We build packing lines for fresh food and confectionery, and service them under contracts that make every repair our cost.
We need a pneumatic gripper that adapts to the shape of the goods, to hang on the picking robots of these lines.

1. Goods: round or irregular, 30 to 60 mm across, picked in any mix without changeover. They bruise, so nothing hard may touch them.
2. Payload: 0.5 kg. The robots accelerate at up to 15 g with the goods held.
3. Open, the gripper must reach at least 25 mm down the sides of the goods.
4. Duty: 60 picks a minute, two shifts a day.
5. Robot face: ISO 9409-1-50-4-M6, with a flange 63 mm across and an edge chamfer of 0.5 mm.
6. Supply: one 8 mm air tube with a G1/4 fitting. The cell gives anything from 0.7 bar of vacuum to 0.3 bar of pressure. There is no electrical supply at the gripper.
7. Room: at most 145 mm from the robot face to the lowest point, and inside a 130 mm circle when open.
8. Mass: at most 300 g.
9. Washing: hot high-pressure jets to IP69K, with the gripper on the robot. Water must drain off. Any soft fragment that breaks off must be easy to see and must trip a metal detector.
10. Repair: whatever touches the goods is changed at the line with hand tools, and the robot isn't taught again afterwards.
11. Volume: 3,000 a year. Cost: at most 120 euros each, with tooling spread over three years.
12. The maker should be a general machinery firm with machining, sheet metal, welding, plastics and rubber moulding and printing in house or close by, and the usual suppliers of castings, fasteners and seals.

**Design reasoning**

**What the goods and the robot ask**

1. **Load on the structure.** The payload is 0.5 kg, and about 0.16 kg of gripper hangs under its mount. At 15 g that is 0.66 × 9.81 × 15 = 97 N, in any direction. Weight adds 6.5 N straight down.

2. **Load on the grip.** Lifting 0.5 kg at 3 g takes 0.5 × 9.81 × 4 = 19.6 N, gravity included. At 15 g it takes 78 N. With three fingers and a friction of 0.6, the first case needs 11 N a finger and the second 44 N. Forty-four newtons could bruise the goods. I size the grip for the first case and the rigid pieces for the second.

**Turning weak air into a grip**

3. **One diaphragm, not inflated fingers.** A hollow finger with a chamber 30 mm wide and 20 mm deep gets 600 mm² × 0.03 MPa = 18 N. About a 10 mm arm that is 0.18 N m, and 11 N at a 39 mm lever needs 0.43 N m. A piston with pivoted jaws can do it: three fingers at 0.47 N m on 15 mm cranks need 94 N, or a 49 mm bore at 0.5 bar of vacuum. But it puts three pivots and a sliding seal in the wash water.
   I use the round base of the gripping element as a diaphragm. Its chamber is 83 mm across, so 0.5 bar of vacuum gives 5,410 mm² × 0.05 MPa = 270 N. The floor rises, lifts the inner edge of each finger's solid root, and tips the finger in like a bell crank. Pressure spreads the fingers, and venting lets them spring back. There is no joint, bearing or gearing.

4. **Three fingers.** Two can let round goods roll out sideways. Three centre them, and one chamber moves all three alike.

5. **Force at each finger.** I estimate 12 N on a 50 mm ball at 0.5 bar of vacuum, or 12 N × 39 mm = 0.47 N m, against the 0.43 N m needed. At 0.7 bar it is 13 N. On a 30 mm ball it falls to 8 N. All of this is to be tested on mouldings.

6. **Finger shape.** Each finger hangs 46 mm below the floor. A window through it leaves a gripping wall 3 mm thick, which wraps round the goods, and a back wall 6.5 mm thick in its middle, with the pad on its back. A level window would hold water on its foot, so it slopes by 3 degrees across the finger: the foot falls 26 × tan 3° = 1.4 mm to one open side, and a straight core still draws out. The relaxed tips leave a 71 mm circle, so 60 mm goods enter.

7. **Floor and ceiling.** The floor is 2.4 mm thick and the band round it 3 mm, so the floor yields first. A 3 mm round joins them, with no notch where the silicone flexes. The ceiling is 16.4 mm above the floor, and 20.4 mm under a central dome. Four grooves across the ceiling keep the air hole working when the floor lies against it.

**Holding silicone without a dirt slot**

8. **A clamped lip.** A bead stretched over a spigot would have only its own tension against 5,410 mm² × 0.03 MPa = 162 N of air push, plus the goods. Instead, a clamp plate inside the element draws its lip up against the housing's rim. The lip is squeezed by 0.6 mm, and by 1.1 mm at a crest near the outer seam. Three equal keys turn the fingers to the taught position, whichever key is used.

9. **Steel carries the screw force.** A 3.5 N m torque gives about 3.5 / (0.2 × 0.006) = 2,900 N. Plastic under that load would creep in hot washing. The force runs from washer core through a 7 mm steel limiter into a steel insert. At the limiter's end, 13.2 mm² carries it at 220 MPa. The upper flange has no limiters yet: at that torque the robot's bolts would press its plastic at 2,900 / 57 = 51 MPa, so it must get them too.

**Mount, mass and cost**

10. **Moulded PA6-GF30 for the three rigid pieces.** They weigh about 110 g. In aluminium they would weigh 110 × 2.70 / 1.36 = 218 g, which takes the gripper from 250 g to about 360 g. Milling them 3,000 times a year would also strain the 120 euros. Powder printing needs no tools, but its rough skin holds soil.

11. **A ribbed neck between two flanges.** Payload and head at 15 g bend the mount by about 10 N m at the robot face. The 20 mm neck has a bore of about 14.1 mm there, a section modulus of 590 mm³. That gives 17 MPa without counting the four ribs. Its life isn't shown: the port cuts the neck's side, and the flange is 4.9 − 2.2 = 2.7 mm thick over its pockets. Both must be worked out for fatigue in hot, wet PA6-GF30. The 41.2 mm between the flanges lets a foot screw, 23 mm long with its head, lift out under a robot bolt.

12. **Seals at every outer seam.** A silicone ring closes each flange. Its ridge sits at a radius of 30.7 mm, inside the robot flange's chamfer, which starts at 31 mm. An O-ring seals the air passage with 20 % squeeze, and sealing washers sit under the screw heads.

**How the pieces are made**

- Flange adapter: injection moulded, with two slides for the waist. The port is cored, then drilled and tapped G1/4, which saves a threaded core.
- Housing and clamp plate: injection moulded in two-plate tools, with walls of about 2.5 mm and draft along the pull.
- Gripping element: liquid silicone, 70 Shore A, blue and metal-detectable, post-cured. Two mould halves and four hand-loaded cores form it. Loading the cores by hand keeps the tool simple at this volume.
- Flange seals: the same kind of silicone at 50 Shore A, pressed from a weighed charge.
- Bought: four hygienic M6 × 16 screws, four sealing washers, four limiters, four heat-set inserts, one locating pin and one O-ring.

**Air and hoses**

- One 8 mm tube enters the G1/4 port on the neck, under the locating pin. Air goes down the neck and through a nipple with a 9 mm bore into the chamber.
- There is no cable. Valves, ejector and pressure limit belong to the cell.

**Assembly**

1. Melt the inserts into the clamp plate.
2. Wet the element's cuff, line up the keys, and push the plate in until the lip snaps over its ledge.
3. Slide on the housing. A tab on one boss allows one position.
4. Roll the O-ring on to the nipple.
5. Press pin and limiters into the adapter, and fit the lower seal.
6. Set the adapter on the housing's peg.
7. Bring washers and screws in from the side, and tighten crosswise to 3.5 N m.
8. Fit the upper seal and leak-test under vacuum and at 0.3 bar.

**Changing an element**

- Undo the four foot screws with a 10 mm spanner. The adapter stays on the robot.
- Take the O-ring off the nipple, slide off the housing, peel the element off the plate, and fit the new one as above.

**Check against the brief**

- Goods of 30 to 60 mm: to be tested. Only silicone touches them: met.
- 0.5 kg at 15 g: missed where friction alone holds. The estimated 20 N on 50 mm goods is too near the 19.6 N needed to show that it carries 0.5 kg at 3 g; at 15 g it carries 0.12 kg. On 30 mm goods, 3 × 8 × 0.6 = 14 N carries only 0.37 kg at 3 g, or 0.09 kg at 15 g. Wet goods get half. The full payload at 15 g needs tips that reach under the goods, and even these would tip open sideways: 0.5 × 9.81 × 15 = 74 N can fall on one finger, and at the 39 mm lever that is 2.9 N m, against 0.47 N m from the diaphragm. Before release the buyer must agree that the robots slow down for heavy, small or wet goods, to limits measured on mouldings in every direction. Without that, the gripper can't be released for such goods.
- Reach of 25 mm: to be tested. The floor bulges at 0.3 bar, to an estimated 31 mm above the tips. Taller goods are met and released vented.
- 60 picks a minute: to be tested. An estimated 600 degrees a second covers the 60 degree stroke in 0.1 s. The silicone's fatigue life is unknown, and must be measured before release: two 8-hour shifts make 57,600 picks a day.
- Robot face and air fitting: met in size, with four 6.6 mm holes on a 50 mm circle, a 31.3 mm ring, a 6 mm pin and a G1/4 thread. A robot chamfer over 0.5 mm would spoil the upper seal.
- Air from 0.7 bar of vacuum to 0.3 bar: to be tested on the silicone.
- Height: met, 129 mm vented and about 130 mm as the tips swing through their lowest point.
- Open circle: met by estimate, about 117 mm at 20 degrees of spread, without the air fitting and its tube. These must be chosen to fit in the 65 − 18 = 47 mm outside the port's face.
- Mass: met by estimate, 250 g.
- IP69K: to be tested, with sealing washers under the robot's bolts and the fitting. Inside their rounded edges, the clamp ledge's flat ends at a radius of 41.2 mm and the rim's flat starts at 42.4 mm, so the seam relies on silicone pressed at an angle, whose contact pressure has to be worked out.
- Draining: missed in one place. The housing's shoulder slopes at 23 degrees, but the top of the adapter's foot slopes by 0.6 degrees at most and keeps a film of water. Before release it must fall from neck to rim, steeply enough to shed water in a washing test. The washer seats must stay level in it, and a fall of 3 degrees cut into the present foot would leave only 1.3 mm over the seal groove, so the foot must grow thicker at the neck. The foot of each finger's window falls by 3 degrees, the least that hygienic design usually asks. Whether the silicone sheds its water at that slope is to be tested, and so is the fingers' bending, as the sloping window makes their two sides unequal.
- Fragments: blue, detectable silicone chosen for the mouldings; the smallest piece detected is to be tested, and so are the sealing washers' blue EPDM beads.
- Repair at the line: met, with one 10 mm torque spanner and keyed fingers.
- 120 euros: not costed. Moulded pieces, one actuator and hand-loaded cores serve it. Quotes are needed, with tooling spread over 9,000 grippers.
- Maker: met, as plastics and rubber moulding, drilling and tapping make all but the bought fasteners and seals.
- PA6 also swells as it takes up water. The 0.2 mm play between its pilots and seats must be tested after hot washing.
- The model doesn't have these changes yet: it still has the nearly flat adapter foot, and it lacks the upper flange's limiters and tips that reach under the goods.

design.py (build123d, millimetres) builds the pieces and their assembly, and ends with product, the parts list, where each made piece names the folder of its shop programs. Its other words: bodies: what moves as one, the first standing still; joins: how the copies of a body hold; order: each copy with the way it comes from, and how far; show: about six seconds of the product at work; stands: false if it is held, hung or bolted down; mounted: what a wall, door or bench holds; part_of: the larger machine; limbs: a latch, tab or flap that bends as part of its piece; carries: the load of its use; yearly: how many are made in a year; spec: the ratings, loads, sizes and flows of such a product; drives: what moves each axis; tools: tool points with their payload.

FILE: design.py
"""Hygienic pneumatic adaptive gripper, size 70, with three fingers.

The silicone element hangs under a housing and a flange adapter. Its floor is a diaphragm: vacuum at the port
draws it up and tips the three fingers in, 0.3 bar pushes it down and spreads them, and vented it springs back.
"""
import math

from build123d import *


# ---- Robot face, ISO 9409-1-50-4-M6
BOLT_R, BOLTS, BOLT_HOLE = 25, 4, 6.6
BOLT_ANGLE = 45  # from the pin and the port
ROBOT_FACE_D = 63  # of the robot's own flange
SPIGOT_D, SPIGOT_BORE, SPIGOT_H = 31.5, 27, 3
SPIGOT_CORED = 0.6  # the ring's floor lies this far under the face, against sink marks
SPIGOT_PLAY = 0.2  # in the robot's 31.5 H7 recess
PIN_D, PIN_PROUD, PIN_LEAD = 6, 6, (1.2, 0.35)
PIN_L, KNURL_D, KNURL_L, KNURL_TEETH = 10, 6.3, 3.2, 18  # the knurl cuts into a 6 mm hole

# ---- Flange adapter: origin on the port's axis, the port along +X, both flanges alike
ADAPTER_H, FLANGE_R, FLANGE_T = 51, 33, 4.9
RIM_LAND = 0.8  # a straight band on the rim, for the gate
NECK_D = 20
NECK_BLEND = 2.6  # kept small, so that the gussets' roots don't sink
RIB_R, RIB_T, RIB_KNEE = 15.8, 2.8, 3
GUSSET_R, GUSSET_END, GUSSET_ROOT = 31, 18.8, 15.2  # where a gusset ends; its heights there and at the rib
SEAT_D, SEAT_X = 12.7, 11  # flat washer seats, and where they leave the flange's drafted face
POCKET_R, POCKET_DEPTH, POCKET_ROUND = 28.6, 2.2, 0.5
STEP_R, BOLT_BOSS_D, PIN_BOSS_D, WEB_T = 17.4, 10.4, 9.4, 2
PORT_FACE, PORT_BOSS_D, PORT_BLEND = 18, 17.8, 2
PORT_D, PORT_PITCH, PORT_MOUTH = 13.157, 1.337, 13.9  # G1/4, ISO 228-1
PORT_CORE_D = 10.8  # as moulded
BORE_D, BORE_ROOF = 15, 3.2  # blind air bore up the neck
GLAND_D, GLAND_L = 17.2, 2.7  # squeezes the O-ring by 20 %
HUB_R = 12  # round the gland, under the foot
DRAFT, SLIDE_DRAFT = 1, 0.6
LEAD, EDGE_ROUND = 0.4, 0.4  # lead-in chamfers, and rounded edges

# ---- Flange seal: an L section whose leg sits in a face groove; origin on the flange's lip. Its radii are given as fitted
SEAL_R, SEAL_GAP, SEAL_BEVEL_R = 30.4, 1, 32.2
SEAL_BULGE = 0.1  # squeezed, its rim swells, and comes flush with the flange's
SEAL_GROOVE_W, SEAL_LEG_H = 1.4, 1.5
SEAL_LEG_T = 1  # leaves room in the groove for what is squeezed
SEAL_RIDGE_R, SEAL_SQUEEZE = ROBOT_FACE_D / 2 - 0.8, 0.6  # over the leg, and inside the 0.5 chamfer of the robot's flange: squeezed by 19 %
SEAL_BEVEL_SQUEEZE = 0.2  # shuts the foot's seam at the outside
SEAL_TIGHT = 0.3  # the whole section is moulded so much further in, and stretches by 1 % on to the groove's inner wall

# ---- Housing: origin in the plane of its rim
HOUSING_R, HOUSING_H, SKIRT_H, SHOULDER_SLOPE, RIM_ROUND = 44.3, 17.5, 11.7, 23, 0.8
COLLAR_LEAN, COLLAR_BLEND = 22, 3  # the shoulder sweeps up into the cone of the adapter's foot
WALL, RIB_W, ROOT_ROUND = 2.5, 1.5, 0.6  # of housing and clamp plate
PLAY = 0.2  # between moulded pilots and their seats
PILOT_H = 2  # enters the adapter's gland and backs the O-ring
PEG_D, PEG_H = 4, 1.8  # lets the adapter seat one way round only
SOCKET_H = 2  # collars and ribs under the roof

# ---- Clamp plate: origin in the plane of its ledge, on which the element's lip lies
LIP_Z, LEDGE_R, LEDGE_T, LEDGE_ROUND = 58, 42, 1.4, 0.8  # the ledge reaches under the housing's rim
NOSE_R, NOSE_ANGLE = 39, 35  # the cone under the ledge opens the element's cuff
PLATE_R, CEILING_H = 39, 7
DOME_R, DOME_TOP_R, DOME_H = 20, 10, 4  # room for the floor's stroke, between the bosses
PLATE_RIB_H = 3.3
NIPPLE_D, NIPPLE_BORE, NIPPLE_PROUD = 14, 9, 7  # stands above the housing
BOSS_D = 15
TAB_W, TAB_L = 3, 2.5  # on one boss: lets the housing seat one way round only
KEY_R, KEY_PROUD = 1.5, 1  # three round keys clock the fingers to the plate
GROOVE_W, GROOVE_DEPTH, GROOVE_END = 3, 0.8, 33  # lead the air past the floor when it lies on the ceiling

# ---- Gripping element: origin level with the fingertips, one finger on +X
FINGERS = 3
BAND_R, BAND_TOP, BAND_FOOT = 44.5, 60.5, 48.6
FLOOR_R, FLOOR_Z, FLOOR_ROUND, BAND_ROUND = 40.5, 46.2, 6, 1.2
FLOOR_T, BAND_T = 2.4, 3  # the floor is the thinner, and yields first
CHAMBER_ROUND = 3  # the chamber is smooth all round, with no notch where it flexes
LIP_SQUEEZE, CREST_SQUEEZE, CREST_R = 0.6, 1.1, 43.7  # the housing's rim sinks so far into the lip, and into its crest at the seam
CUFF_R, CUFF_H, CUFF_TIGHT = 41.5, 8, 0.5  # the cuff stands on the lip, hugs the clamp plate and hooks behind the rim
FUNNEL_R, FUNNEL_ANGLE = 40.3, 27  # the cuff's mouth, which takes the plate's nose
CROWN_R, CROWN_Z, BACK_BOW, TIP_ROUND = 48, 31, 87, 10.5  # the fingers' backs lie on one barrel
SHOULDER_Z, SHOULDER_TOP, ROOT_BLEND = 50.5, 54.5, 2.5
GRIP_X, GRIP_LEAN = 35.5, 11  # the flat gripping face: its place at the tip, and its lean
FINGER_ROWS = [  # height, half the gripping face, flare of the sides
    (-2, 7.7, 28), (8, 9.6, 30), (16, 11, 29.5), (24, 12, 26), (32, 12.5, 23), (44, 12.2, 21), (51, 12, 19), (62, 10, 14)]
GRIP_WALL = 3
GRIP_ROUND, BACK_ROUND = 0.9, 0.6  # edges of the gripping face, and of back and tip
BACK_WALL, BACK_WALL_FOOT = 5.6, 5  # in the middle of the back; the window runs straight through, which leaves 2 at the edges
WINDOW_FOOT, WINDOW_TOP, WINDOW_SLOPE, WINDOW_HALF, WINDOW_ROUND = 10.7, 42.5, 14, 23, 2
WINDOW_TILT = 3  # across the finger, so that the window's foot drains to one side
PAD_W, PAD_L, PAD_Z, PAD_H, PAD_BLEND = 12.6, 35.5, 28.3, 0.9, 1.2
CLOSE, SPREAD = 40, 20  # the fingers tip in until their tips all but meet, and out at 0.3 bar

# ---- Bought parts
SCREW_D, SCREW_PITCH, SCREW_AF = 6, 1, 10
HEAD_D, HEAD_H, HEAD_FLATS_Z, HEAD_TURN = 11.8, 7, 2.4, 15
SCREW_L = 16
WASHER_D, WASHER_T = 12.7, 1
INSERT_D, INSERT_L, INSERT_TAPER, INSERT_TIGHT = 8.7, 8, 2, 0.35  # the hole is so much under the knurl
LIMITER_D, LIMITER_L, LIMITER_SEAM = 8, 7, 1.2  # its hole's size, its length, and its seam when free
LIMITER_TIGHT, LIMITER_PLAY = 0.2, 0.5  # it springs into the adapter's foot, and passes the housing freely
CORD = 2  # of the O-ring

# ---- The stack
HALF = ADAPTER_H / 2
CEILING_Z = LIP_Z + CEILING_H
HOUSING_TOP = BAND_TOP + HOUSING_H
PORT_Z = HOUSING_TOP + HALF
ROBOT_Z = HOUSING_TOP + ADAPTER_H
O_RING_Z = HOUSING_TOP + PILOT_H + GLAND_L / 2
WASHER_Z = HOUSING_TOP + FLANGE_T
BOSS_Z = WASHER_Z - LIMITER_L
PORT_ANGLE = -45
FINGER_ANGLE = 15


def tan(degrees):
    return math.tan(math.radians(degrees))


def grip_x(z):
    """The gripping face at height z."""
    return GRIP_X - z * tan(GRIP_LEAN)


def back_r(z):
    """The radius of the fingers' backs at height z."""
    return CROWN_R - BACK_BOW + math.sqrt(BACK_BOW**2 - (z - CROWN_Z) ** 2)


def window_top(x):
    """The roof of a finger's window, which falls toward the back."""
    return WINDOW_TOP - (x - grip_x(WINDOW_TOP) - GRIP_WALL) * tan(WINDOW_SLOPE)


def corners(sketch, *points):
    """The vertices of a sketch at the given points."""
    return [sketch.vertices().sort_by_distance((*point, 0))[0] for point in points]


def radius(edge):
    """How far the middle of an edge lies from the axis."""
    return math.hypot((edge @ 0.5).X, (edge @ 0.5).Y)


def rings(part, *points):
    """The circular edges about Z that pass through the given (radius, height) points."""
    circles = part.edges().filter_by(GeomType.CIRCLE)
    return [e for e in circles for r, z in points if abs(e.radius - r) < 0.05 and (e.arc_center - Vector(0, 0, z)).length < 0.05]


def drafted(d, length, draft=SLIDE_DRAFT, mode=Mode.ADD):
    """A boss or a core pin that stands on the current location and narrows to d at its far end."""
    return Cone(d / 2 + length * tan(draft), d / 2, length, align=(Align.CENTER, Align.CENTER, Align.MIN), mode=mode)


def bolt_circle():
    return PolarLocations(BOLT_R, BOLTS, BOLT_ANGLE)


def waist_quarter():
    """The room between two gussets and the two flanges. Its faces have draft along X, the way the slides draw."""
    reach = FLANGE_R + 5
    near, far = RIB_T / 2 + RIB_R * tan(DRAFT), RIB_T / 2 - (reach - RIB_R) * tan(DRAFT)
    low = HALF - FLANGE_T - SEAT_X * tan(SLIDE_DRAFT)
    high = low + (reach + 1) * tan(SLIDE_DRAFT)
    with BuildPart() as room:
        with BuildSketch() as plan:
            Polygon((near, near), (reach, far), (reach, reach), (far, reach), align=None)
            Circle(NECK_D / 2, mode=Mode.SUBTRACT)
            fillet(plan.vertices().sort_by_distance((0, 0, 0))[:2], NECK_BLEND + 0.3)
        extrude(amount=HALF, both=True)
        with BuildSketch(Plane.XZ):
            Polygon((0, -low), (reach + 1, -high), (reach + 1, high), (0, low), align=None)
        extrude(amount=reach + 1, both=True, mode=Mode.INTERSECT)
        fillet(room.edges().filter_by(lambda e: abs(e.center().Z) > low - 1 and max(e.center().X, e.center().Y) < reach - 1), NECK_BLEND)
    return room.part


def air_bore():
    """The blind bore up the adapter's neck; its mouth takes the housing's pilot and the O-ring."""
    gland, roof = PILOT_H + GLAND_L - HALF, HALF - BORE_ROOF
    top = (BORE_D / 2 - (roof - gland) * tan(SLIDE_DRAFT), roof)
    with BuildPart() as bore:
        with BuildSketch(Plane.XZ) as section:
            Polygon((0, -HALF), (GLAND_D / 2 + LEAD, -HALF), (GLAND_D / 2, 2 * LEAD - HALF), (GLAND_D / 2, gland), (BORE_D / 2, gland), top, (0, roof), align=None)
            fillet(corners(section, top), 1)
        revolve(axis=Axis.Z)
    return bore.part


def make_adapter(tapped=True):
    """Two flanges on a hollow, ribbed neck. It leaves the mould with a cored port, which is then drilled and tapped."""
    lip, groove = HALF - SEAL_GAP, HALF - SEAL_GAP - SEAL_LEG_H
    rim = [(RIB_R, GUSSET_ROOT), (GUSSET_R, GUSSET_END), (FLANGE_R, lip - RIM_LAND), (FLANGE_R, lip), (SEAL_R + SEAL_GROOVE_W, lip),
           (SEAL_R + SEAL_GROOVE_W, groove), (SEAL_R, groove), (SEAL_R, HALF), (0, HALF)]
    quarter, bore = waist_quarter(), air_bore()
    pair = [quarter, quarter.mirror(Plane.XZ)]
    with BuildPart() as adapter:
        # Flanges with their seal grooves, and the outline of the gussets
        with BuildSketch(Plane.XZ) as outline:
            Polygon(*[(r, -z) for r, z in reversed(rim)], *rim, align=None)
            fillet(corners(outline, (RIB_R, GUSSET_ROOT), (RIB_R, -GUSSET_ROOT)), RIB_KNEE)
            fillet(corners(outline, (GUSSET_R, GUSSET_END), (GUSSET_R, -GUSSET_END)), 1)
        revolve(axis=Axis.Z)
        # The waist, which leaves the neck and four gussets; the port's boss; the washer seats
        add(pair + [room.mirror(Plane.YZ) for room in pair], mode=Mode.SUBTRACT)
        fillet(adapter.edges(Select.NEW), EDGE_ROUND)
        with Locations(Plane.YZ.rotated((90, 0, 0))):
            drafted(PORT_BOSS_D, PORT_FACE)
        fillet(adapter.edges(Select.NEW), PORT_BLEND)
        fillet(adapter.faces().filter_by(Plane.YZ).sort_by_distance((PORT_FACE, 0, 0))[0].edges(), EDGE_ROUND)
        for side in (1, -1):
            with BuildSketch(Plane.XY.offset(side * (HALF - FLANGE_T))):
                with bolt_circle():
                    Circle(SEAT_D / 2)
                with GridLocations(0, BOLT_R * math.sqrt(2), 1, 2):
                    Rectangle(BOLT_R * math.sqrt(2), SEAT_D)
                Rectangle(2 * SEAT_X - 4, 2 * FLANGE_R, mode=Mode.SUBTRACT)
            extrude(amount=side)
        # Pockets in the robot face; those under the foot leave a pad under each washer, and pads that the peg meets if the foot is turned
        for side, hub, boss_d, pin_bosses in ((1, STEP_R, BOLT_BOSS_D, 1), (-1, HUB_R, SEAT_D, BOLTS)):
            with BuildSketch(Plane.XY.offset(side * HALF)) as pockets:
                Circle(POCKET_R)
                Circle(hub, mode=Mode.SUBTRACT)
                with bolt_circle():
                    Circle(boss_d / 2, mode=Mode.SUBTRACT)
                    Rectangle(BOLT_R, WEB_T, align=(Align.MAX, Align.CENTER), mode=Mode.SUBTRACT)
                with PolarLocations(BOLT_R, pin_bosses):
                    Circle(PIN_BOSS_D / 2, mode=Mode.SUBTRACT)
                fillet(pockets.vertices(), POCKET_ROUND + 0.2)
            extrude(amount=-side * POCKET_DEPTH, mode=Mode.SUBTRACT)
        inside = adapter.edges().filter_by(lambda e: radius(e) < POCKET_R + 0.1)
        floors = inside.filter_by(lambda e: abs(abs(e.center().Z) - HALF + POCKET_DEPTH) < 0.01)
        fillet(floors + inside.filter_by(lambda e: abs(e.center().Z - HALF) < 0.01), POCKET_ROUND)
        # Centring ring
        spigot_r, spigot_top = (SPIGOT_D - SPIGOT_PLAY) / 2, HALF + SPIGOT_H
        with BuildSketch(Plane.XZ):
            Polygon((0, HALF), (spigot_r, HALF), (spigot_r, spigot_top - 1), (spigot_r - LEAD, spigot_top), (0, spigot_top), align=None)
        revolve(axis=Axis.Z)
        with BuildSketch(Plane.XY.offset(spigot_top)):
            Circle(SPIGOT_BORE / 2)
        extrude(amount=-SPIGOT_H - SPIGOT_CORED, mode=Mode.SUBTRACT)
        fillet(rings(adapter, (SPIGOT_BORE / 2, HALF - SPIGOT_CORED)), 2 * POCKET_ROUND)
        fillet(rings(adapter, (SPIGOT_BORE / 2, spigot_top), (spigot_r - LEAD, spigot_top), (spigot_r, HALF)), EDGE_ROUND)
        # Air bore with the O-ring's gland, and the port
        add(bore, mode=Mode.SUBTRACT)
        if tapped:
            with Locations(Plane.YZ.offset(PORT_FACE)):
                CounterSinkHole(PORT_D / 2, PORT_MOUTH / 2, PORT_FACE, 90)
        else:
            with Locations(Plane.ZY.offset(-PORT_FACE)):
                drafted(PORT_CORE_D, PORT_FACE, mode=Mode.SUBTRACT)
        # Holes for the robot's bolts, the pin, the limiters and the housing's peg
        with Locations(Plane.YX.offset(-HALF)), bolt_circle():
            drafted(BOLT_HOLE, FLANGE_T, DRAFT, Mode.SUBTRACT)
        fillet(adapter.edges(Select.LAST).group_by(Axis.Z)[-1], EDGE_ROUND)
        with Locations((BOLT_R, 0, HALF)):
            CounterSinkHole(PIN_D / 2, PIN_D / 2 + 0.3, PIN_L - PIN_PROUD, 90)
        with Locations(Plane.YX.offset(HALF)), bolt_circle():
            CounterSinkHole(LIMITER_D / 2, LIMITER_D / 2 + LEAD, FLANGE_T, 90)
        with Locations(Pos(BOLT_R, 0, -HALF) * Rot(180, 0, 0)):
            CounterSinkHole((PEG_D + PLAY) / 2, PEG_D / 2 + LEAD, PEG_H + 0.7, 90)
        # The other three pads are cored, too narrowly for the peg
        with Locations(Plane.YX.offset(HALF)), PolarLocations(BOLT_R, BOLTS):
            Hole(PEG_D / 2 - 0.7, POCKET_DEPTH)
    return adapter.part


def make_seal():
    """Profile ring for the robot face and for the foot, as moulded. Its top is highest at the inner edge, where the robot's flange meets it."""
    leg, rim, proud = SEAL_R + SEAL_LEG_T, FLANGE_R - SEAL_BULGE, SEAL_GAP + SEAL_SQUEEZE
    with BuildPart() as seal:
        with BuildSketch(Plane.XZ.shift_origin((-SEAL_TIGHT, 0, 0))) as section:
            top = [(SEAL_BEVEL_R, SEAL_GAP + SEAL_BEVEL_SQUEEZE), (SEAL_RIDGE_R + 0.2, proud), (SEAL_RIDGE_R - 0.2, proud)]
            Polygon((SEAL_R, -SEAL_LEG_H), (leg, -SEAL_LEG_H), (leg, 0), (rim, 0), (rim, SEAL_GAP - 0.1), *top, (SEAL_R, SEAL_GAP), align=None)
            fillet(corners(section, *top), 0.3)
            chamfer(corners(section, (SEAL_R, -SEAL_LEG_H)), LEAD)
        revolve(axis=Axis.Z)
    return seal.part


def boss_plan(grow=0):
    """The clamp plate's four bosses from above; the first has a tab toward the axis."""
    with BuildSketch() as plan:
        with bolt_circle():
            Circle(BOSS_D / 2 + grow)
        with PolarLocations(BOLT_R, 1, BOLT_ANGLE):
            Rectangle(BOSS_D / 2 + TAB_L + grow, TAB_W + 2 * grow, align=(Align.MAX, Align.CENTER))
        fillet(plan.faces().sort_by(SortBy.AREA)[-1].vertices().filter_by(lambda v: math.hypot(v.X, v.Y) < BOLT_R - BOSS_D / 3), 0.8)
    return plan.sketch


def make_housing():
    """A cap with a flat seat, a shoulder that drains and a skirt whose rim clamps the element's lip."""
    roof = HOUSING_H - WALL
    shoulder = (HOUSING_R - SKIRT_H * tan(DRAFT), SKIRT_H)
    rise = (HOUSING_H - SKIRT_H - (shoulder[0] - FLANGE_R) * tan(SHOULDER_SLOPE)) / (1 - tan(COLLAR_LEAN) * tan(SHOULDER_SLOPE))
    collar = (FLANGE_R + rise * tan(COLLAR_LEAN), HOUSING_H - rise)
    eave = (shoulder[0] - WALL, SKIRT_H - WALL * tan(45 - SHOULDER_SLOPE / 2))
    gable = (eave[0] - (roof - eave[1]) / tan(SHOULDER_SLOPE), roof)
    hole_r, pilot_r = (NIPPLE_D + PLAY) / 2, (GLAND_D - PLAY) / 2
    with BuildPart() as housing:
        with BuildSketch(Plane.XZ) as section:
            Polygon((0, roof), gable, eave, (HOUSING_R - WALL, 0), (HOUSING_R, 0), shoulder, collar, (FLANGE_R, HOUSING_H), (0, HOUSING_H), align=None)
            fillet(corners(section, shoulder, eave), 1.2)
            fillet(corners(section, collar), COLLAR_BLEND)
            fillet(corners(section, (HOUSING_R, 0)), RIM_ROUND)
            fillet(corners(section, (HOUSING_R - WALL, 0)), ROOT_ROUND)
        revolve(axis=Axis.Z)
        # Sockets for the clamp plate's bosses, a collar for its nipple, and ribs
        with BuildSketch(Plane.XY.offset(roof - SOCKET_H)):
            Circle(hole_r + RIB_W)
            with PolarLocations(0, BOLTS):
                Rectangle(FLANGE_R + 2, RIB_W, align=(Align.MIN, Align.CENTER))
            add(boss_plan(PLAY / 2 + RIB_W))
        extrude(amount=SOCKET_H + 0.5)
        with BuildSketch(Plane.XY.offset(roof - SOCKET_H)):
            add(boss_plan(PLAY / 2))
        extrude(amount=BOSS_Z - BAND_TOP - roof + SOCKET_H, mode=Mode.SUBTRACT)
        chamfer(housing.edges(Select.LAST).group_by(Axis.Z)[0], LEAD)
        # Pilot and peg for the adapter
        with BuildSketch(Plane.XY.offset(HOUSING_H)):
            Circle(pilot_r)
        extrude(amount=PILOT_H)
        chamfer(rings(housing, (pilot_r, HOUSING_H + PILOT_H)), 0.3)
        with BuildSketch(Plane.XY.offset(HOUSING_H)):
            with Locations((BOLT_R, 0)):
                Circle(PEG_D / 2)
        extrude(amount=PEG_H)
        chamfer(housing.edges(Select.LAST).group_by(Axis.Z)[-1], LEAD)
        # Holes for the nipple and the limiters
        with Locations((0, 0, roof - SOCKET_H)):
            drafted(2 * hole_r, SOCKET_H + WALL + PILOT_H, mode=Mode.SUBTRACT)
        chamfer(housing.edges(Select.LAST).group_by(Axis.Z)[0], LEAD)
        with Locations((0, 0, HOUSING_H)), bolt_circle():
            CounterSinkHole((LIMITER_D + LIMITER_PLAY) / 2, (LIMITER_D + LIMITER_PLAY) / 2 + LEAD, WALL, 90)
    return housing.part


def ceiling(lift=0):
    """The chamber's ceiling from the axis to the foot of its dome, as (radius, height over the ledge)."""
    return [(0, CEILING_H + DOME_H + lift), (DOME_TOP_R, CEILING_H + DOME_H + lift), (DOME_R, CEILING_H + lift)]


def air_grooves():
    """Four grooves across the ceiling, between the bosses."""
    with BuildPart() as grooves:
        with BuildSketch(Plane.XZ):
            Polygon((0, 0), (GROOVE_END, 0), (GROOVE_END, CEILING_H + GROOVE_DEPTH), *reversed(ceiling(GROOVE_DEPTH)), align=None)
        revolve(axis=Axis.Z)
        with BuildSketch():
            with PolarLocations(0, BOLTS):
                Rectangle(PLATE_R, GROOVE_W, align=(Align.MIN, Align.CENTER))
        extrude(amount=CEILING_H + DOME_H + WALL, mode=Mode.INTERSECT)
    return grooves.part


def make_clamp_plate():
    """An upturned cup, the chamber's ceiling. The screws draw it up until its bosses seat, and its ledge presses the element's lip on the housing's rim."""
    deck, seat, top = CEILING_H + WALL, BOSS_Z - LIP_Z, HOUSING_TOP + NIPPLE_PROUD - LIP_Z
    nose = (NOSE_R, -LEDGE_T - (LEDGE_R - NOSE_R) / tan(NOSE_ANGLE))
    eave, heel = (PLATE_R - WALL - CEILING_H * tan(DRAFT), CEILING_H), (PLATE_R - WALL, 1)
    brow = (PLATE_R - deck * tan(DRAFT), deck)
    with BuildPart() as plate:
        # The cup with its nose and ledge
        with BuildSketch(Plane.XZ) as section:
            Polygon((0, heel[1]), heel, nose, (LEDGE_R, -LEDGE_T), (LEDGE_R, 0), (PLATE_R, 0), brow, *reversed(ceiling(WALL)), align=None)
            fillet(corners(section, brow), 2)
            fillet(corners(section, nose, (LEDGE_R, -LEDGE_T)), 1)
            fillet(corners(section, (LEDGE_R, 0)), LEDGE_ROUND)
            fillet(corners(section, (PLATE_R, 0)), EDGE_ROUND)
        revolve(axis=Axis.Z)
        # Keys for the element's cuff
        with PolarLocations(PLATE_R + KEY_PROUD - KEY_R, FINGERS, FINGER_ANGLE - PORT_ANGLE):
            drafted(2 * KEY_R, CEILING_H)
        chamfer(plate.edges(Select.LAST).filter_by(lambda e: radius(e) > PLATE_R).group_by(Axis.Z)[-1], LEAD)
        # Blind bosses for the inserts, and ribs
        with BuildSketch(Plane.XY.offset(deck)):
            add(boss_plan())
        extrude(amount=seat - deck)
        chamfer(plate.edges().group_by(Axis.Z)[-1], LEAD)
        with Locations((0, 0, deck)), bolt_circle():
            drafted(BOSS_D + PLAY, seat - deck - SOCKET_H - 1, DRAFT)
        with BuildSketch(Plane.XY.offset(deck)):
            with PolarLocations(0, 2 * BOLTS):
                Rectangle(PLATE_R - WALL, RIB_W, align=(Align.MIN, Align.CENTER))
        extrude(amount=PLATE_RIB_H)
        with Locations(Plane.YX.offset(-seat)), bolt_circle():
            drafted(INSERT_D - INSERT_TIGHT - 2 * (INSERT_L + 1) * tan(INSERT_TAPER), INSERT_L + 1, INSERT_TAPER, Mode.SUBTRACT)
        # Nipple
        with BuildSketch(Plane.XZ):
            side = [(NIPPLE_D / 2 + (O_RING_Z - LIP_Z - z) * tan(SLIDE_DRAFT), z) for z in (deck, top - 1.5)]
            Polygon((0, deck), *side, (NIPPLE_D / 2 - 0.6, top), (0, top), align=None)
        revolve(axis=Axis.Z)
        fillet(plate.edges(Select.NEW), ROOT_ROUND)
        # The chamber, the air hole and the grooves
        with BuildSketch(Plane.XZ) as chamber:
            Polygon((0, heel[1]), heel, eave, *reversed(ceiling()), align=None)
            fillet(corners(chamber, *ceiling()[1:]), 4)
            fillet(corners(chamber, eave), 1)
        revolve(axis=Axis.Z, mode=Mode.SUBTRACT)
        with Locations((0, 0, deck)):
            drafted(NIPPLE_BORE, top - deck, mode=Mode.SUBTRACT)
        add(air_grooves(), mode=Mode.SUBTRACT)
    return plate.part


def finger_blank():
    """A finger between its gripping face and its two sides, before its back and tip are shaped."""
    reach = CROWN_R + 4
    with BuildPart() as blank:
        for z, half, flare in FINGER_ROWS:
            with BuildSketch(Plane.XY.offset(z)) as row:
                wide = half + (reach - grip_x(z)) * tan(flare)
                Polygon((grip_x(z), -half), (reach, -wide), (reach, wide), (grip_x(z), half), align=None)
                fillet(row.vertices().group_by(Axis.X)[0], GRIP_ROUND)
        loft()
    return blank.part


def finger_window(grow=0):
    """The opening through a finger, which leaves a flat gripping wall and a bowed back wall. It runs straight, so that its core draws out."""
    eave = window_top(back_r(WINDOW_TOP) - BACK_WALL)
    with BuildPart() as window:
        with BuildSketch(Plane.XZ.rotated((WINDOW_TILT, 0, 0))) as section:
            with BuildLine():
                back = ThreePointArc(*[(back_r(z) - wall, z) for z, wall in ((WINDOW_FOOT, BACK_WALL_FOOT), (CROWN_Z, BACK_WALL), (eave, BACK_WALL))])
                Polyline(back @ 1, *[(grip_x(z) + GRIP_WALL, z) for z in (WINDOW_TOP, WINDOW_FOOT)], back @ 0)
            make_face()
            fillet(section.vertices(), WINDOW_ROUND)
            if grow:
                offset(amount=grow)
        extrude(amount=WINDOW_HALF, both=True)
    return window.part


def finger_pad():
    """The oblong that stiffens a finger's back."""
    with BuildPart() as pad:
        with BuildSketch(Plane.YZ):
            with BuildLine():
                back = ThreePointArc(*[(back_r(z) + PAD_H, z) for z in (0, CROWN_Z, BAND_TOP)])
                Polyline(back @ 1, (0, BAND_TOP), (0, 0), back @ 0)
            make_face()
        revolve(axis=Axis.Z)
        with BuildSketch(Plane.YZ.offset(FLOOR_R)):
            with Locations((0, PAD_Z)):
                SlotOverall(PAD_L, PAD_W, rotation=90)
        extrude(amount=FLOOR_R / 2, mode=Mode.INTERSECT)
        fillet(pad.faces().sort_by(Axis.X)[-1].edges(), PAD_H + 0.5)
    return pad.part


def make_element():
    """Base, diaphragm floor and three fingers in one piece of silicone. Each finger's solid root is the short arm of its bell crank."""
    fingers = PolarLocations(0, FINGERS).locations
    gap = Plane.XZ.rotated((0, 0, 180 / FINGERS))
    top, floor_top = LIP_Z + CUFF_H, FLOOR_Z + FLOOR_T
    band_r = BAND_R - 0.03  # the shoulders run out just under the band's face
    nape, clear = SHOULDER_Z + 1.5, CROWN_R + 1
    blank, window, pad = finger_blank(), finger_window(), finger_pad()
    with BuildPart() as element:
        # The base, and the fingers blended into it
        with BuildSketch(gap) as base:
            Polygon((0, FLOOR_Z), (FLOOR_R, FLOOR_Z), (BAND_R, BAND_FOOT), (BAND_R, top), (0, top), align=None)
            fillet(corners(base, (FLOOR_R, FLOOR_Z)), FLOOR_ROUND)
            fillet(corners(base, (BAND_R, BAND_FOOT)), BAND_ROUND)
        revolve(axis=Axis.Z)
        add([place * blank for place in fingers])
        fillet(element.edges(Select.NEW).filter_by(lambda e: e.center().Z < BAND_TOP), ROOT_BLEND)
        # Tips and backs, with rounded edges
        with BuildSketch(gap) as barrel:
            with BuildLine():
                back = ThreePointArc((back_r(0), 0), (CROWN_R, CROWN_Z), (back_r(nape), nape))
                Polyline(back @ 1, (clear, nape), (clear, top), (0, top), (0, 0), back @ 0)
            make_face()
            fillet(corners(barrel, (back_r(0), 0)), TIP_ROUND)
        revolve(axis=Axis.Z, mode=Mode.INTERSECT)
        fillet(element.edges(Select.NEW).filter_by(lambda e: e.center().Z < nape - 0.1), BACK_ROUND)
        # Shoulders; the band, the lip's top with its crest, and the cuff
        with BuildSketch(gap) as outline:
            shoulder, brow = (back_r(SHOULDER_Z), SHOULDER_Z), (band_r, BAND_TOP - 0.2)
            crest, root = (CREST_R, BAND_TOP + CREST_SQUEEZE), (CUFF_R, BAND_TOP + LIP_SQUEEZE)
            with BuildLine():
                TangentArc((band_r, SHOULDER_TOP), shoulder, tangent=(0, -1))
                Polyline((band_r, SHOULDER_TOP), brow, crest, root, (CUFF_R - CUFF_TIGHT, top), (0, top), (0, -1), (clear, -1), (clear, SHOULDER_Z - 7.2), shoulder)
            make_face()
            fillet(corners(outline, shoulder, brow), 1.5)
            fillet(corners(outline, crest), EDGE_ROUND)
            fillet(corners(outline, root), ROOT_ROUND)
        revolve(axis=Axis.Z, mode=Mode.INTERSECT)
        # The chamber, with a groove for the clamp plate's ledge, the cuff's bore and its funnel
        with BuildSketch(gap) as chamber:
            wall_r, throat_r = BAND_R - BAND_T, PLATE_R - CUFF_TIGHT
            groove = [(wall_r, LIP_Z - LEDGE_T - (LEDGE_R - wall_r) / tan(NOSE_ANGLE)), (LEDGE_R, LIP_Z - LEDGE_T), (LEDGE_R, LIP_Z)]
            throat = (throat_r, top - (FUNNEL_R - throat_r) / tan(FUNNEL_ANGLE))
            Polygon((0, floor_top), (wall_r, floor_top), *groove, (PLATE_R, LIP_Z), throat, (FUNNEL_R, top), (0, top), align=None)
            fillet(corners(chamber, (wall_r, floor_top)), CHAMBER_ROUND)
            fillet(corners(chamber, *groove[:2], throat), 1)
            fillet(corners(chamber, groove[2]), LEDGE_ROUND)
            fillet(corners(chamber, (PLATE_R, LIP_Z)), EDGE_ROUND)
        revolve(axis=Axis.Z, mode=Mode.SUBTRACT)
        # Notches for the clamp plate's keys
        with BuildSketch(Plane.XY.offset(LIP_Z - 1)):
            with PolarLocations(PLATE_R + KEY_PROUD - KEY_R, FINGERS):
                Circle(KEY_R + PLAY / 2)
        extrude(amount=CUFF_H + 1, mode=Mode.SUBTRACT)
        # Pads and windows
        add([place * pad for place in fingers])
        fillet(element.edges(Select.NEW).filter_by(lambda e: radius(e) > BAND_R), PAD_BLEND)
        add([place * window for place in fingers], mode=Mode.SUBTRACT)
        fillet(element.edges(Select.NEW), EDGE_ROUND)
    return element.part


def make_screw():
    """Hygienic hexagon screw M6: a domed head whose flats run out in a conical collar."""
    with BuildPart() as screw:
        with BuildSketch(Plane.XZ) as section:
            brow = (HEAD_D / 2 - 0.5, HEAD_H - 0.8)
            with BuildLine():
                Polyline((0, HEAD_H), (0, -SCREW_L), (SCREW_D / 2 - 0.6, -SCREW_L), (SCREW_D / 2, 0.6 - SCREW_L), (SCREW_D / 2, 0), (HEAD_D / 2, 0), brow)
                TangentArc((0, HEAD_H), brow, tangent=(1, 0))
            make_face()
            fillet(corners(section, brow), 0.9)
        revolve(axis=Axis.Z)
        for flat in range(6):
            with BuildSketch(Plane.XZ.rotated((0, 0, 60 * flat))) as cut:
                Polygon((SCREW_AF / 2, HEAD_FLATS_Z), (SCREW_AF / 2 + 2, HEAD_FLATS_Z - 2), (SCREW_AF / 2 + 2, HEAD_H), (SCREW_AF / 2, HEAD_H), align=None)
                fillet(corners(cut, (SCREW_AF / 2, HEAD_FLATS_Z)), 0.8)
            extrude(amount=SCREW_AF / 2, both=True, mode=Mode.SUBTRACT)
    return screw.part


def make_washer():
    """Hygienic sealing washer M6: a steel core with a bonded rubber bead, drawn as squeezed down to the core."""
    with BuildPart() as washer:
        with BuildSketch(Plane.XZ):
            with BuildLine():
                bead = TangentArc((WASHER_D / 2, 0), (HEAD_D / 2, WASHER_T), tangent=(0, 1))
                Polyline(bead @ 1, (SCREW_D / 2 + 0.05, WASHER_T), (SCREW_D / 2 + 0.05, 0), bead @ 0)
            make_face()
        revolve(axis=Axis.Z)
    return washer.part


def make_limiter():
    """Compression limiter M6, drawn free: half-hard strip, rolled with an open seam. Sprung into its hole, its bore is the M6 clearance hole of ISO 273."""
    with BuildPart() as limiter:
        Cylinder((LIMITER_D + LIMITER_TIGHT) / 2, LIMITER_L, align=(Align.CENTER, Align.CENTER, Align.MIN))
        chamfer(limiter.edges().filter_by(GeomType.CIRCLE), 0.3, 0.1, reference=limiter.faces().filter_by(GeomType.CYLINDER)[0])
        Hole((BOLT_HOLE + LIMITER_TIGHT) / 2)
        Box(LIMITER_D, LIMITER_SEAM, LIMITER_L, align=(Align.MAX, Align.CENTER, Align.MIN), mode=Mode.SUBTRACT)
    return limiter.part


def make_pin():
    """Dowel with a straight knurl on the end that sits in the adapter."""
    with BuildPart() as pin:
        long, deep = PIN_LEAD
        with BuildSketch(Plane.XZ):
            Polygon((0, 0), (PIN_D / 2 - deep, 0), (PIN_D / 2, deep), (PIN_D / 2, PIN_L - long), (PIN_D / 2 - deep, PIN_L), (0, PIN_L), align=None)
        revolve(axis=Axis.Z)
        with BuildSketch(Plane.XY.offset(deep)):
            with PolarLocations(PIN_D / 2 - 0.1, KNURL_TEETH):
                RegularPolygon((KNURL_D - PIN_D) / 2 + 0.1, 4)
        extrude(amount=KNURL_L)
    return pin.part


def make_insert():
    """Tapered heat-set insert M6; the melt fills the two grooves between its knurls."""
    body_d = INSERT_D - INSERT_TIGHT
    with BuildPart() as insert:
        with Locations(Plane.YX):
            drafted(body_d - 2 * INSERT_L * tan(INSERT_TAPER), INSERT_L, INSERT_TAPER)
        with PolarLocations(body_d / 2 - 0.1, KNURL_TEETH), Locations(Pos(0, 0, -0.2) * Rot(0, INSERT_TAPER, 0)):
            side = (INSERT_TIGHT / 2 + 0.1) * math.sqrt(2)
            Box(side, side, INSERT_L - 1.2, rotation=(0, 0, 45), align=(Align.CENTER, Align.CENTER, Align.MAX))
        with BuildSketch(Plane.XZ):
            with Locations(*[(INSERT_D / 2 - z * tan(INSERT_TAPER), -z) for z in (INSERT_L / 3, 2 * INSERT_L / 3)]):
                Rectangle(1, 0.8)
        revolve(axis=Axis.Z, mode=Mode.SUBTRACT)
        CounterSinkHole(SCREW_D / 2, SCREW_D / 2 + 0.3, INSERT_L, 90)
    return insert.part


def make_o_ring():
    with BuildPart() as ring:
        Torus((NIPPLE_D + CORD) / 2, CORD / 2)
    return ring.part


if __name__ == "__main__":
    seal, screw, washer, insert, limiter = make_seal(), make_screw(), make_washer(), make_insert(), make_limiter()
    turned = Rot(0, 0, PORT_ANGLE)
    bolts = [turned * place for place in bolt_circle().locations]
    assembly = Compound(children=[
        turned * Pos(0, 0, PORT_Z) * make_adapter(),  # Flange adapter-1
        turned * Pos(0, 0, BAND_TOP) * make_housing(),  # Housing-1
        turned * Pos(0, 0, LIP_Z) * make_clamp_plate(),  # Clamp plate-1
        Rot(0, 0, FINGER_ANGLE) * make_element(),  # Gripping element-1
        Pos(0, 0, ROBOT_Z - SEAL_GAP) * seal,  # Flange seal-1
        Pos(0, 0, HOUSING_TOP + SEAL_GAP) * Rot(180, 0, 0) * seal,  # Flange seal-2
        Pos(0, 0, O_RING_Z) * make_o_ring(),  # O-ring-1
        turned * Pos(BOLT_R, 0, ROBOT_Z + PIN_PROUD - PIN_L) * make_pin(),  # Locating pin-1
        *[place * Pos(0, 0, BOSS_Z) * insert for place in bolts],  # Threaded insert
        *[place * Pos(0, 0, BOSS_Z) * limiter for place in bolts],  # Compression limiter
        *[place * Pos(0, 0, WASHER_Z) * washer for place in bolts],  # Sealing washer
        *[place * Pos(0, 0, WASHER_Z + WASHER_T) * Rot(0, 0, HEAD_TURN) * screw for place in bolts],  # Hygienic screw
    ])


def copies(piece):
    return [f"{piece}-{k + 1}" for k in range(BOLTS)]


def polar(r, angle, z):
    return [round(r * math.cos(math.radians(angle)), 3), round(r * math.sin(math.radians(angle)), 3), z]


def sideways(k, lift):
    """Screw k and its washer come in between the flanges, and go down."""
    return [[0, 0, lift], polar(BOLT_R, PORT_ANGLE + BOLT_ANGLE + k * 360 / BOLTS, 0)]


def finger_limb(k):
    """Finger k bends about the foot of the band; a positive angle closes it."""
    angle, far = k * 360 / FINGERS, CROWN_R + 5
    x0, x1, y0, y1 = [(10, far, -far, far), (-far, 10, 0, far), (-far, 10, -far, 0)][k]
    return {"name": FINGER_NAMES[k], "of": "Gripping element-1", "box": [[x0, y0, -1], [x1, y1, FLOOR_Z - 0.5]],
            "at": polar(BAND_R, angle, FLOOR_Z), "axis": polar(1, angle + 90, 0), "range": [-SPREAD, CLOSE]}


def fingers_at(angle):
    return {name: angle for name in FINGER_NAMES}


FINGER_NAMES = [f"finger {k + 1}" for k in range(FINGERS)]
PAYLOAD, MOST_BAR, MOST_G = 0.5, 0.3, 15
HUNG_KG = 0.16  # the gripper's own mass under the adapter
UP, DOWN = [0, 0, 1], [0, 0, -1]
PALE, BLUE = "#e4e4e4 plastic", "#1a5288 plastic"
product = {
    "name": "Hygienic pneumatic adaptive gripper, three fingers",
    "yearly": 3000,
    "pieces": {
        "Flange adapter": {"folder": "flange_adapter", "material": "PA6-GF30", "finish": PALE},
        "Housing": {"folder": "housing", "material": "PA6-GF30", "finish": PALE},
        "Clamp plate": {"folder": "clamp_plate", "material": "PA6-GF30", "finish": PALE},
        # Metal-detectable food-grade silicone, post-cured: the element 70 Shore A, the seals 50
        "Gripping element": {"folder": "gripping_element", "material": "silicone", "finish": BLUE},
        "Flange seal": {"folder": "flange_seal", "material": "silicone", "finish": BLUE},
        "O-ring": {"bought": "ORING 14x2", "material": "silicone", "finish": BLUE},
        "Locating pin": {"bought": "knurled dowel pin 6x10, straight knurl on one end, stainless", "material": "stainless steel 316", "finish": "stainless steel", "grams": 2.2},
        "Threaded insert": {"bought": "heat-set insert M6x8, tapered and knurled, stainless", "material": "stainless steel 303", "finish": "stainless steel", "grams": 1.5,
                            "threads": [{"male": False, "d": SCREW_D, "pitch": SCREW_PITCH, "from": [0, 0, 0], "to": [0, 0, -INSERT_L]}]},
        "Compression limiter": {"bought": "compression limiter M6, 8x7, split seam, stainless", "material": "stainless steel 304", "finish": "stainless steel", "grams": 0.9},
        # The core is 10.8 across; the bead round it is 1.25 high until the head squeezes it by 20 %
        "Sealing washer": {"bought": "hygienic sealing washer M6, stainless core with a bonded blue EPDM bead", "material": "stainless steel 316", "finish": BLUE, "grams": 0.5},
        # The thread runs free. 3.5 N m gives 2900 N, which goes from the washer's core through the limiter into the insert: steel only, 220 MPa at most.
        # The plastic bears just the seals' push and the load, 270 N a screw or 7 MPa under the core, and heat or creep in it can't slacken the screw
        "Hygienic screw": {"bought": "hygienic hexagon screw M6x16, domed, polished 1.4404", "material": "stainless steel 316",
                           "finish": "polished stainless steel", "grams": 8.4,
                           "threads": [{"male": True, "d": SCREW_D, "pitch": SCREW_PITCH, "from": [0, 0, 0], "to": [0, 0, -SCREW_L]}]},
    },
    "bodies": {"frame": ["Flange adapter-1"]},
    "joins": [*[[name, "Flange adapter-1", "press"] for name in ["Locating pin-1", "Flange seal-1", "Flange seal-2", *copies("Compression limiter")]],
              *[[insert, "Clamp plate-1", "press"] for insert in copies("Threaded insert")]],
    "limbs": [finger_limb(k) for k in range(FINGERS)],
    # The drive is the diaphragm under the clamp plate. It has no gearing, brake, sensor or cable, and the cell's valve and ejector set its speed.
    # On a 50 mm ball each tip presses with 12 N at 0.5 bar of vacuum (rated), and with 13 N at 0.7 bar (peak); on one of 30 mm with 8 N.
    # With a friction of 0.6 the 50 mm ball pulls out at 20 N: the payload may be lifted at 3 g, and 0.12 kg at 15 g; wet goods at half that force.
    "drives": [{"joint": "finger 1", "by": ["Clamp plate-1", "Gripping element-1"], "rated": 0.47, "peak": 0.53, "speed": 600}],
    # At 0.3 bar the floor comes down to 31 mm over the tips. Goods that stand higher between the fingers are met and let go vented
    "tools": [{"on": "Gripping element-1", "at": [0, 0, 15], "payload_kg": PAYLOAD}],
    # The plate goes into the cuff nose first, wetted, with 50 N, until the lip snaps over its ledge; the housing then slides on by hand
    "order": [
        {"put": ["Clamp plate-1"]},
        {"put": copies("Threaded insert"), "from": UP, "travel": 15},
        {"put": ["Gripping element-1"], "from": DOWN, "travel": 20},
        {"put": ["Housing-1"], "from": UP, "travel": 30},
        {"put": ["O-ring-1"], "from": UP, "travel": 10},
        {"group": "adapter", "steps": [
            {"put": ["Flange adapter-1"]},
            {"put": ["Locating pin-1"], "from": UP, "travel": 10},
            {"put": copies("Compression limiter"), "from": DOWN, "travel": 10},
            {"put": ["Flange seal-2"], "from": DOWN, "travel": 8}]},
        {"put": ["@adapter"], "from": UP, "travel": 15},
        *[{"put": [name], "path": sideways(k, 3)} for k, name in enumerate(copies("Sealing washer"))],
        *[{"put": [name], "path": sideways(k, SCREW_L + 2)} for k, name in enumerate(copies("Hygienic screw"))],
        {"put": ["Flange seal-1"], "from": UP, "travel": 12}],
    "show": [{"move": fingers_at(-SPREAD), "seconds": 1}, {"move": fingers_at(CLOSE), "seconds": 1.2}, {"move": fingers_at(CLOSE), "seconds": 0.8},
             {"move": fingers_at(-SPREAD), "seconds": 0.8}, {"move": fingers_at(CLOSE), "seconds": 0.8}, {"move": fingers_at(0), "seconds": 1.2}],
    "carries": [{"on": ["Gripping element-1"], "newtons": round(9.81 * PAYLOAD, 1)}],
    "stands": False,
    "mounted": ["Flange adapter-1"],
    "part_of": "robot",
    # Air: robot cell's valve, 8 mm tube, G1/4 port, neck, nipple, chamber. Vacuum closes, 0.3 bar at most spreads, exhaust relaxes.
    "spec": {"grams": 250,
             "mates": [["Flange adapter-1", "G1/4"], ["Flange adapter-1", "PCD 50"]],
             "flows": [{"of": "air", "bar": MOST_BAR, "in": polar(PORT_FACE / 2, PORT_ANGLE, PORT_Z), "out": [0, 0, (FLOOR_Z + FLOOR_T + CEILING_Z) / 2], "bore": 8}],
             "ip": 69,  # once mounted, with sealing washers under the robot's bolts and the tube's fitting
             # The rigid pieces bear the whole payload at 15 g, which the fingers pass on only where they reach under the goods
             "loads": [{"in": "Gripping element-1", "bar": MOST_BAR},
                       *[{"on": "Clamp plate-1", "newtons": round(9.81 * MOST_G * (PAYLOAD + HUNG_KG)), "way": way, "at": [0, 0, CEILING_Z]} for way in ([1, 0, 0], DOWN)]]},
}
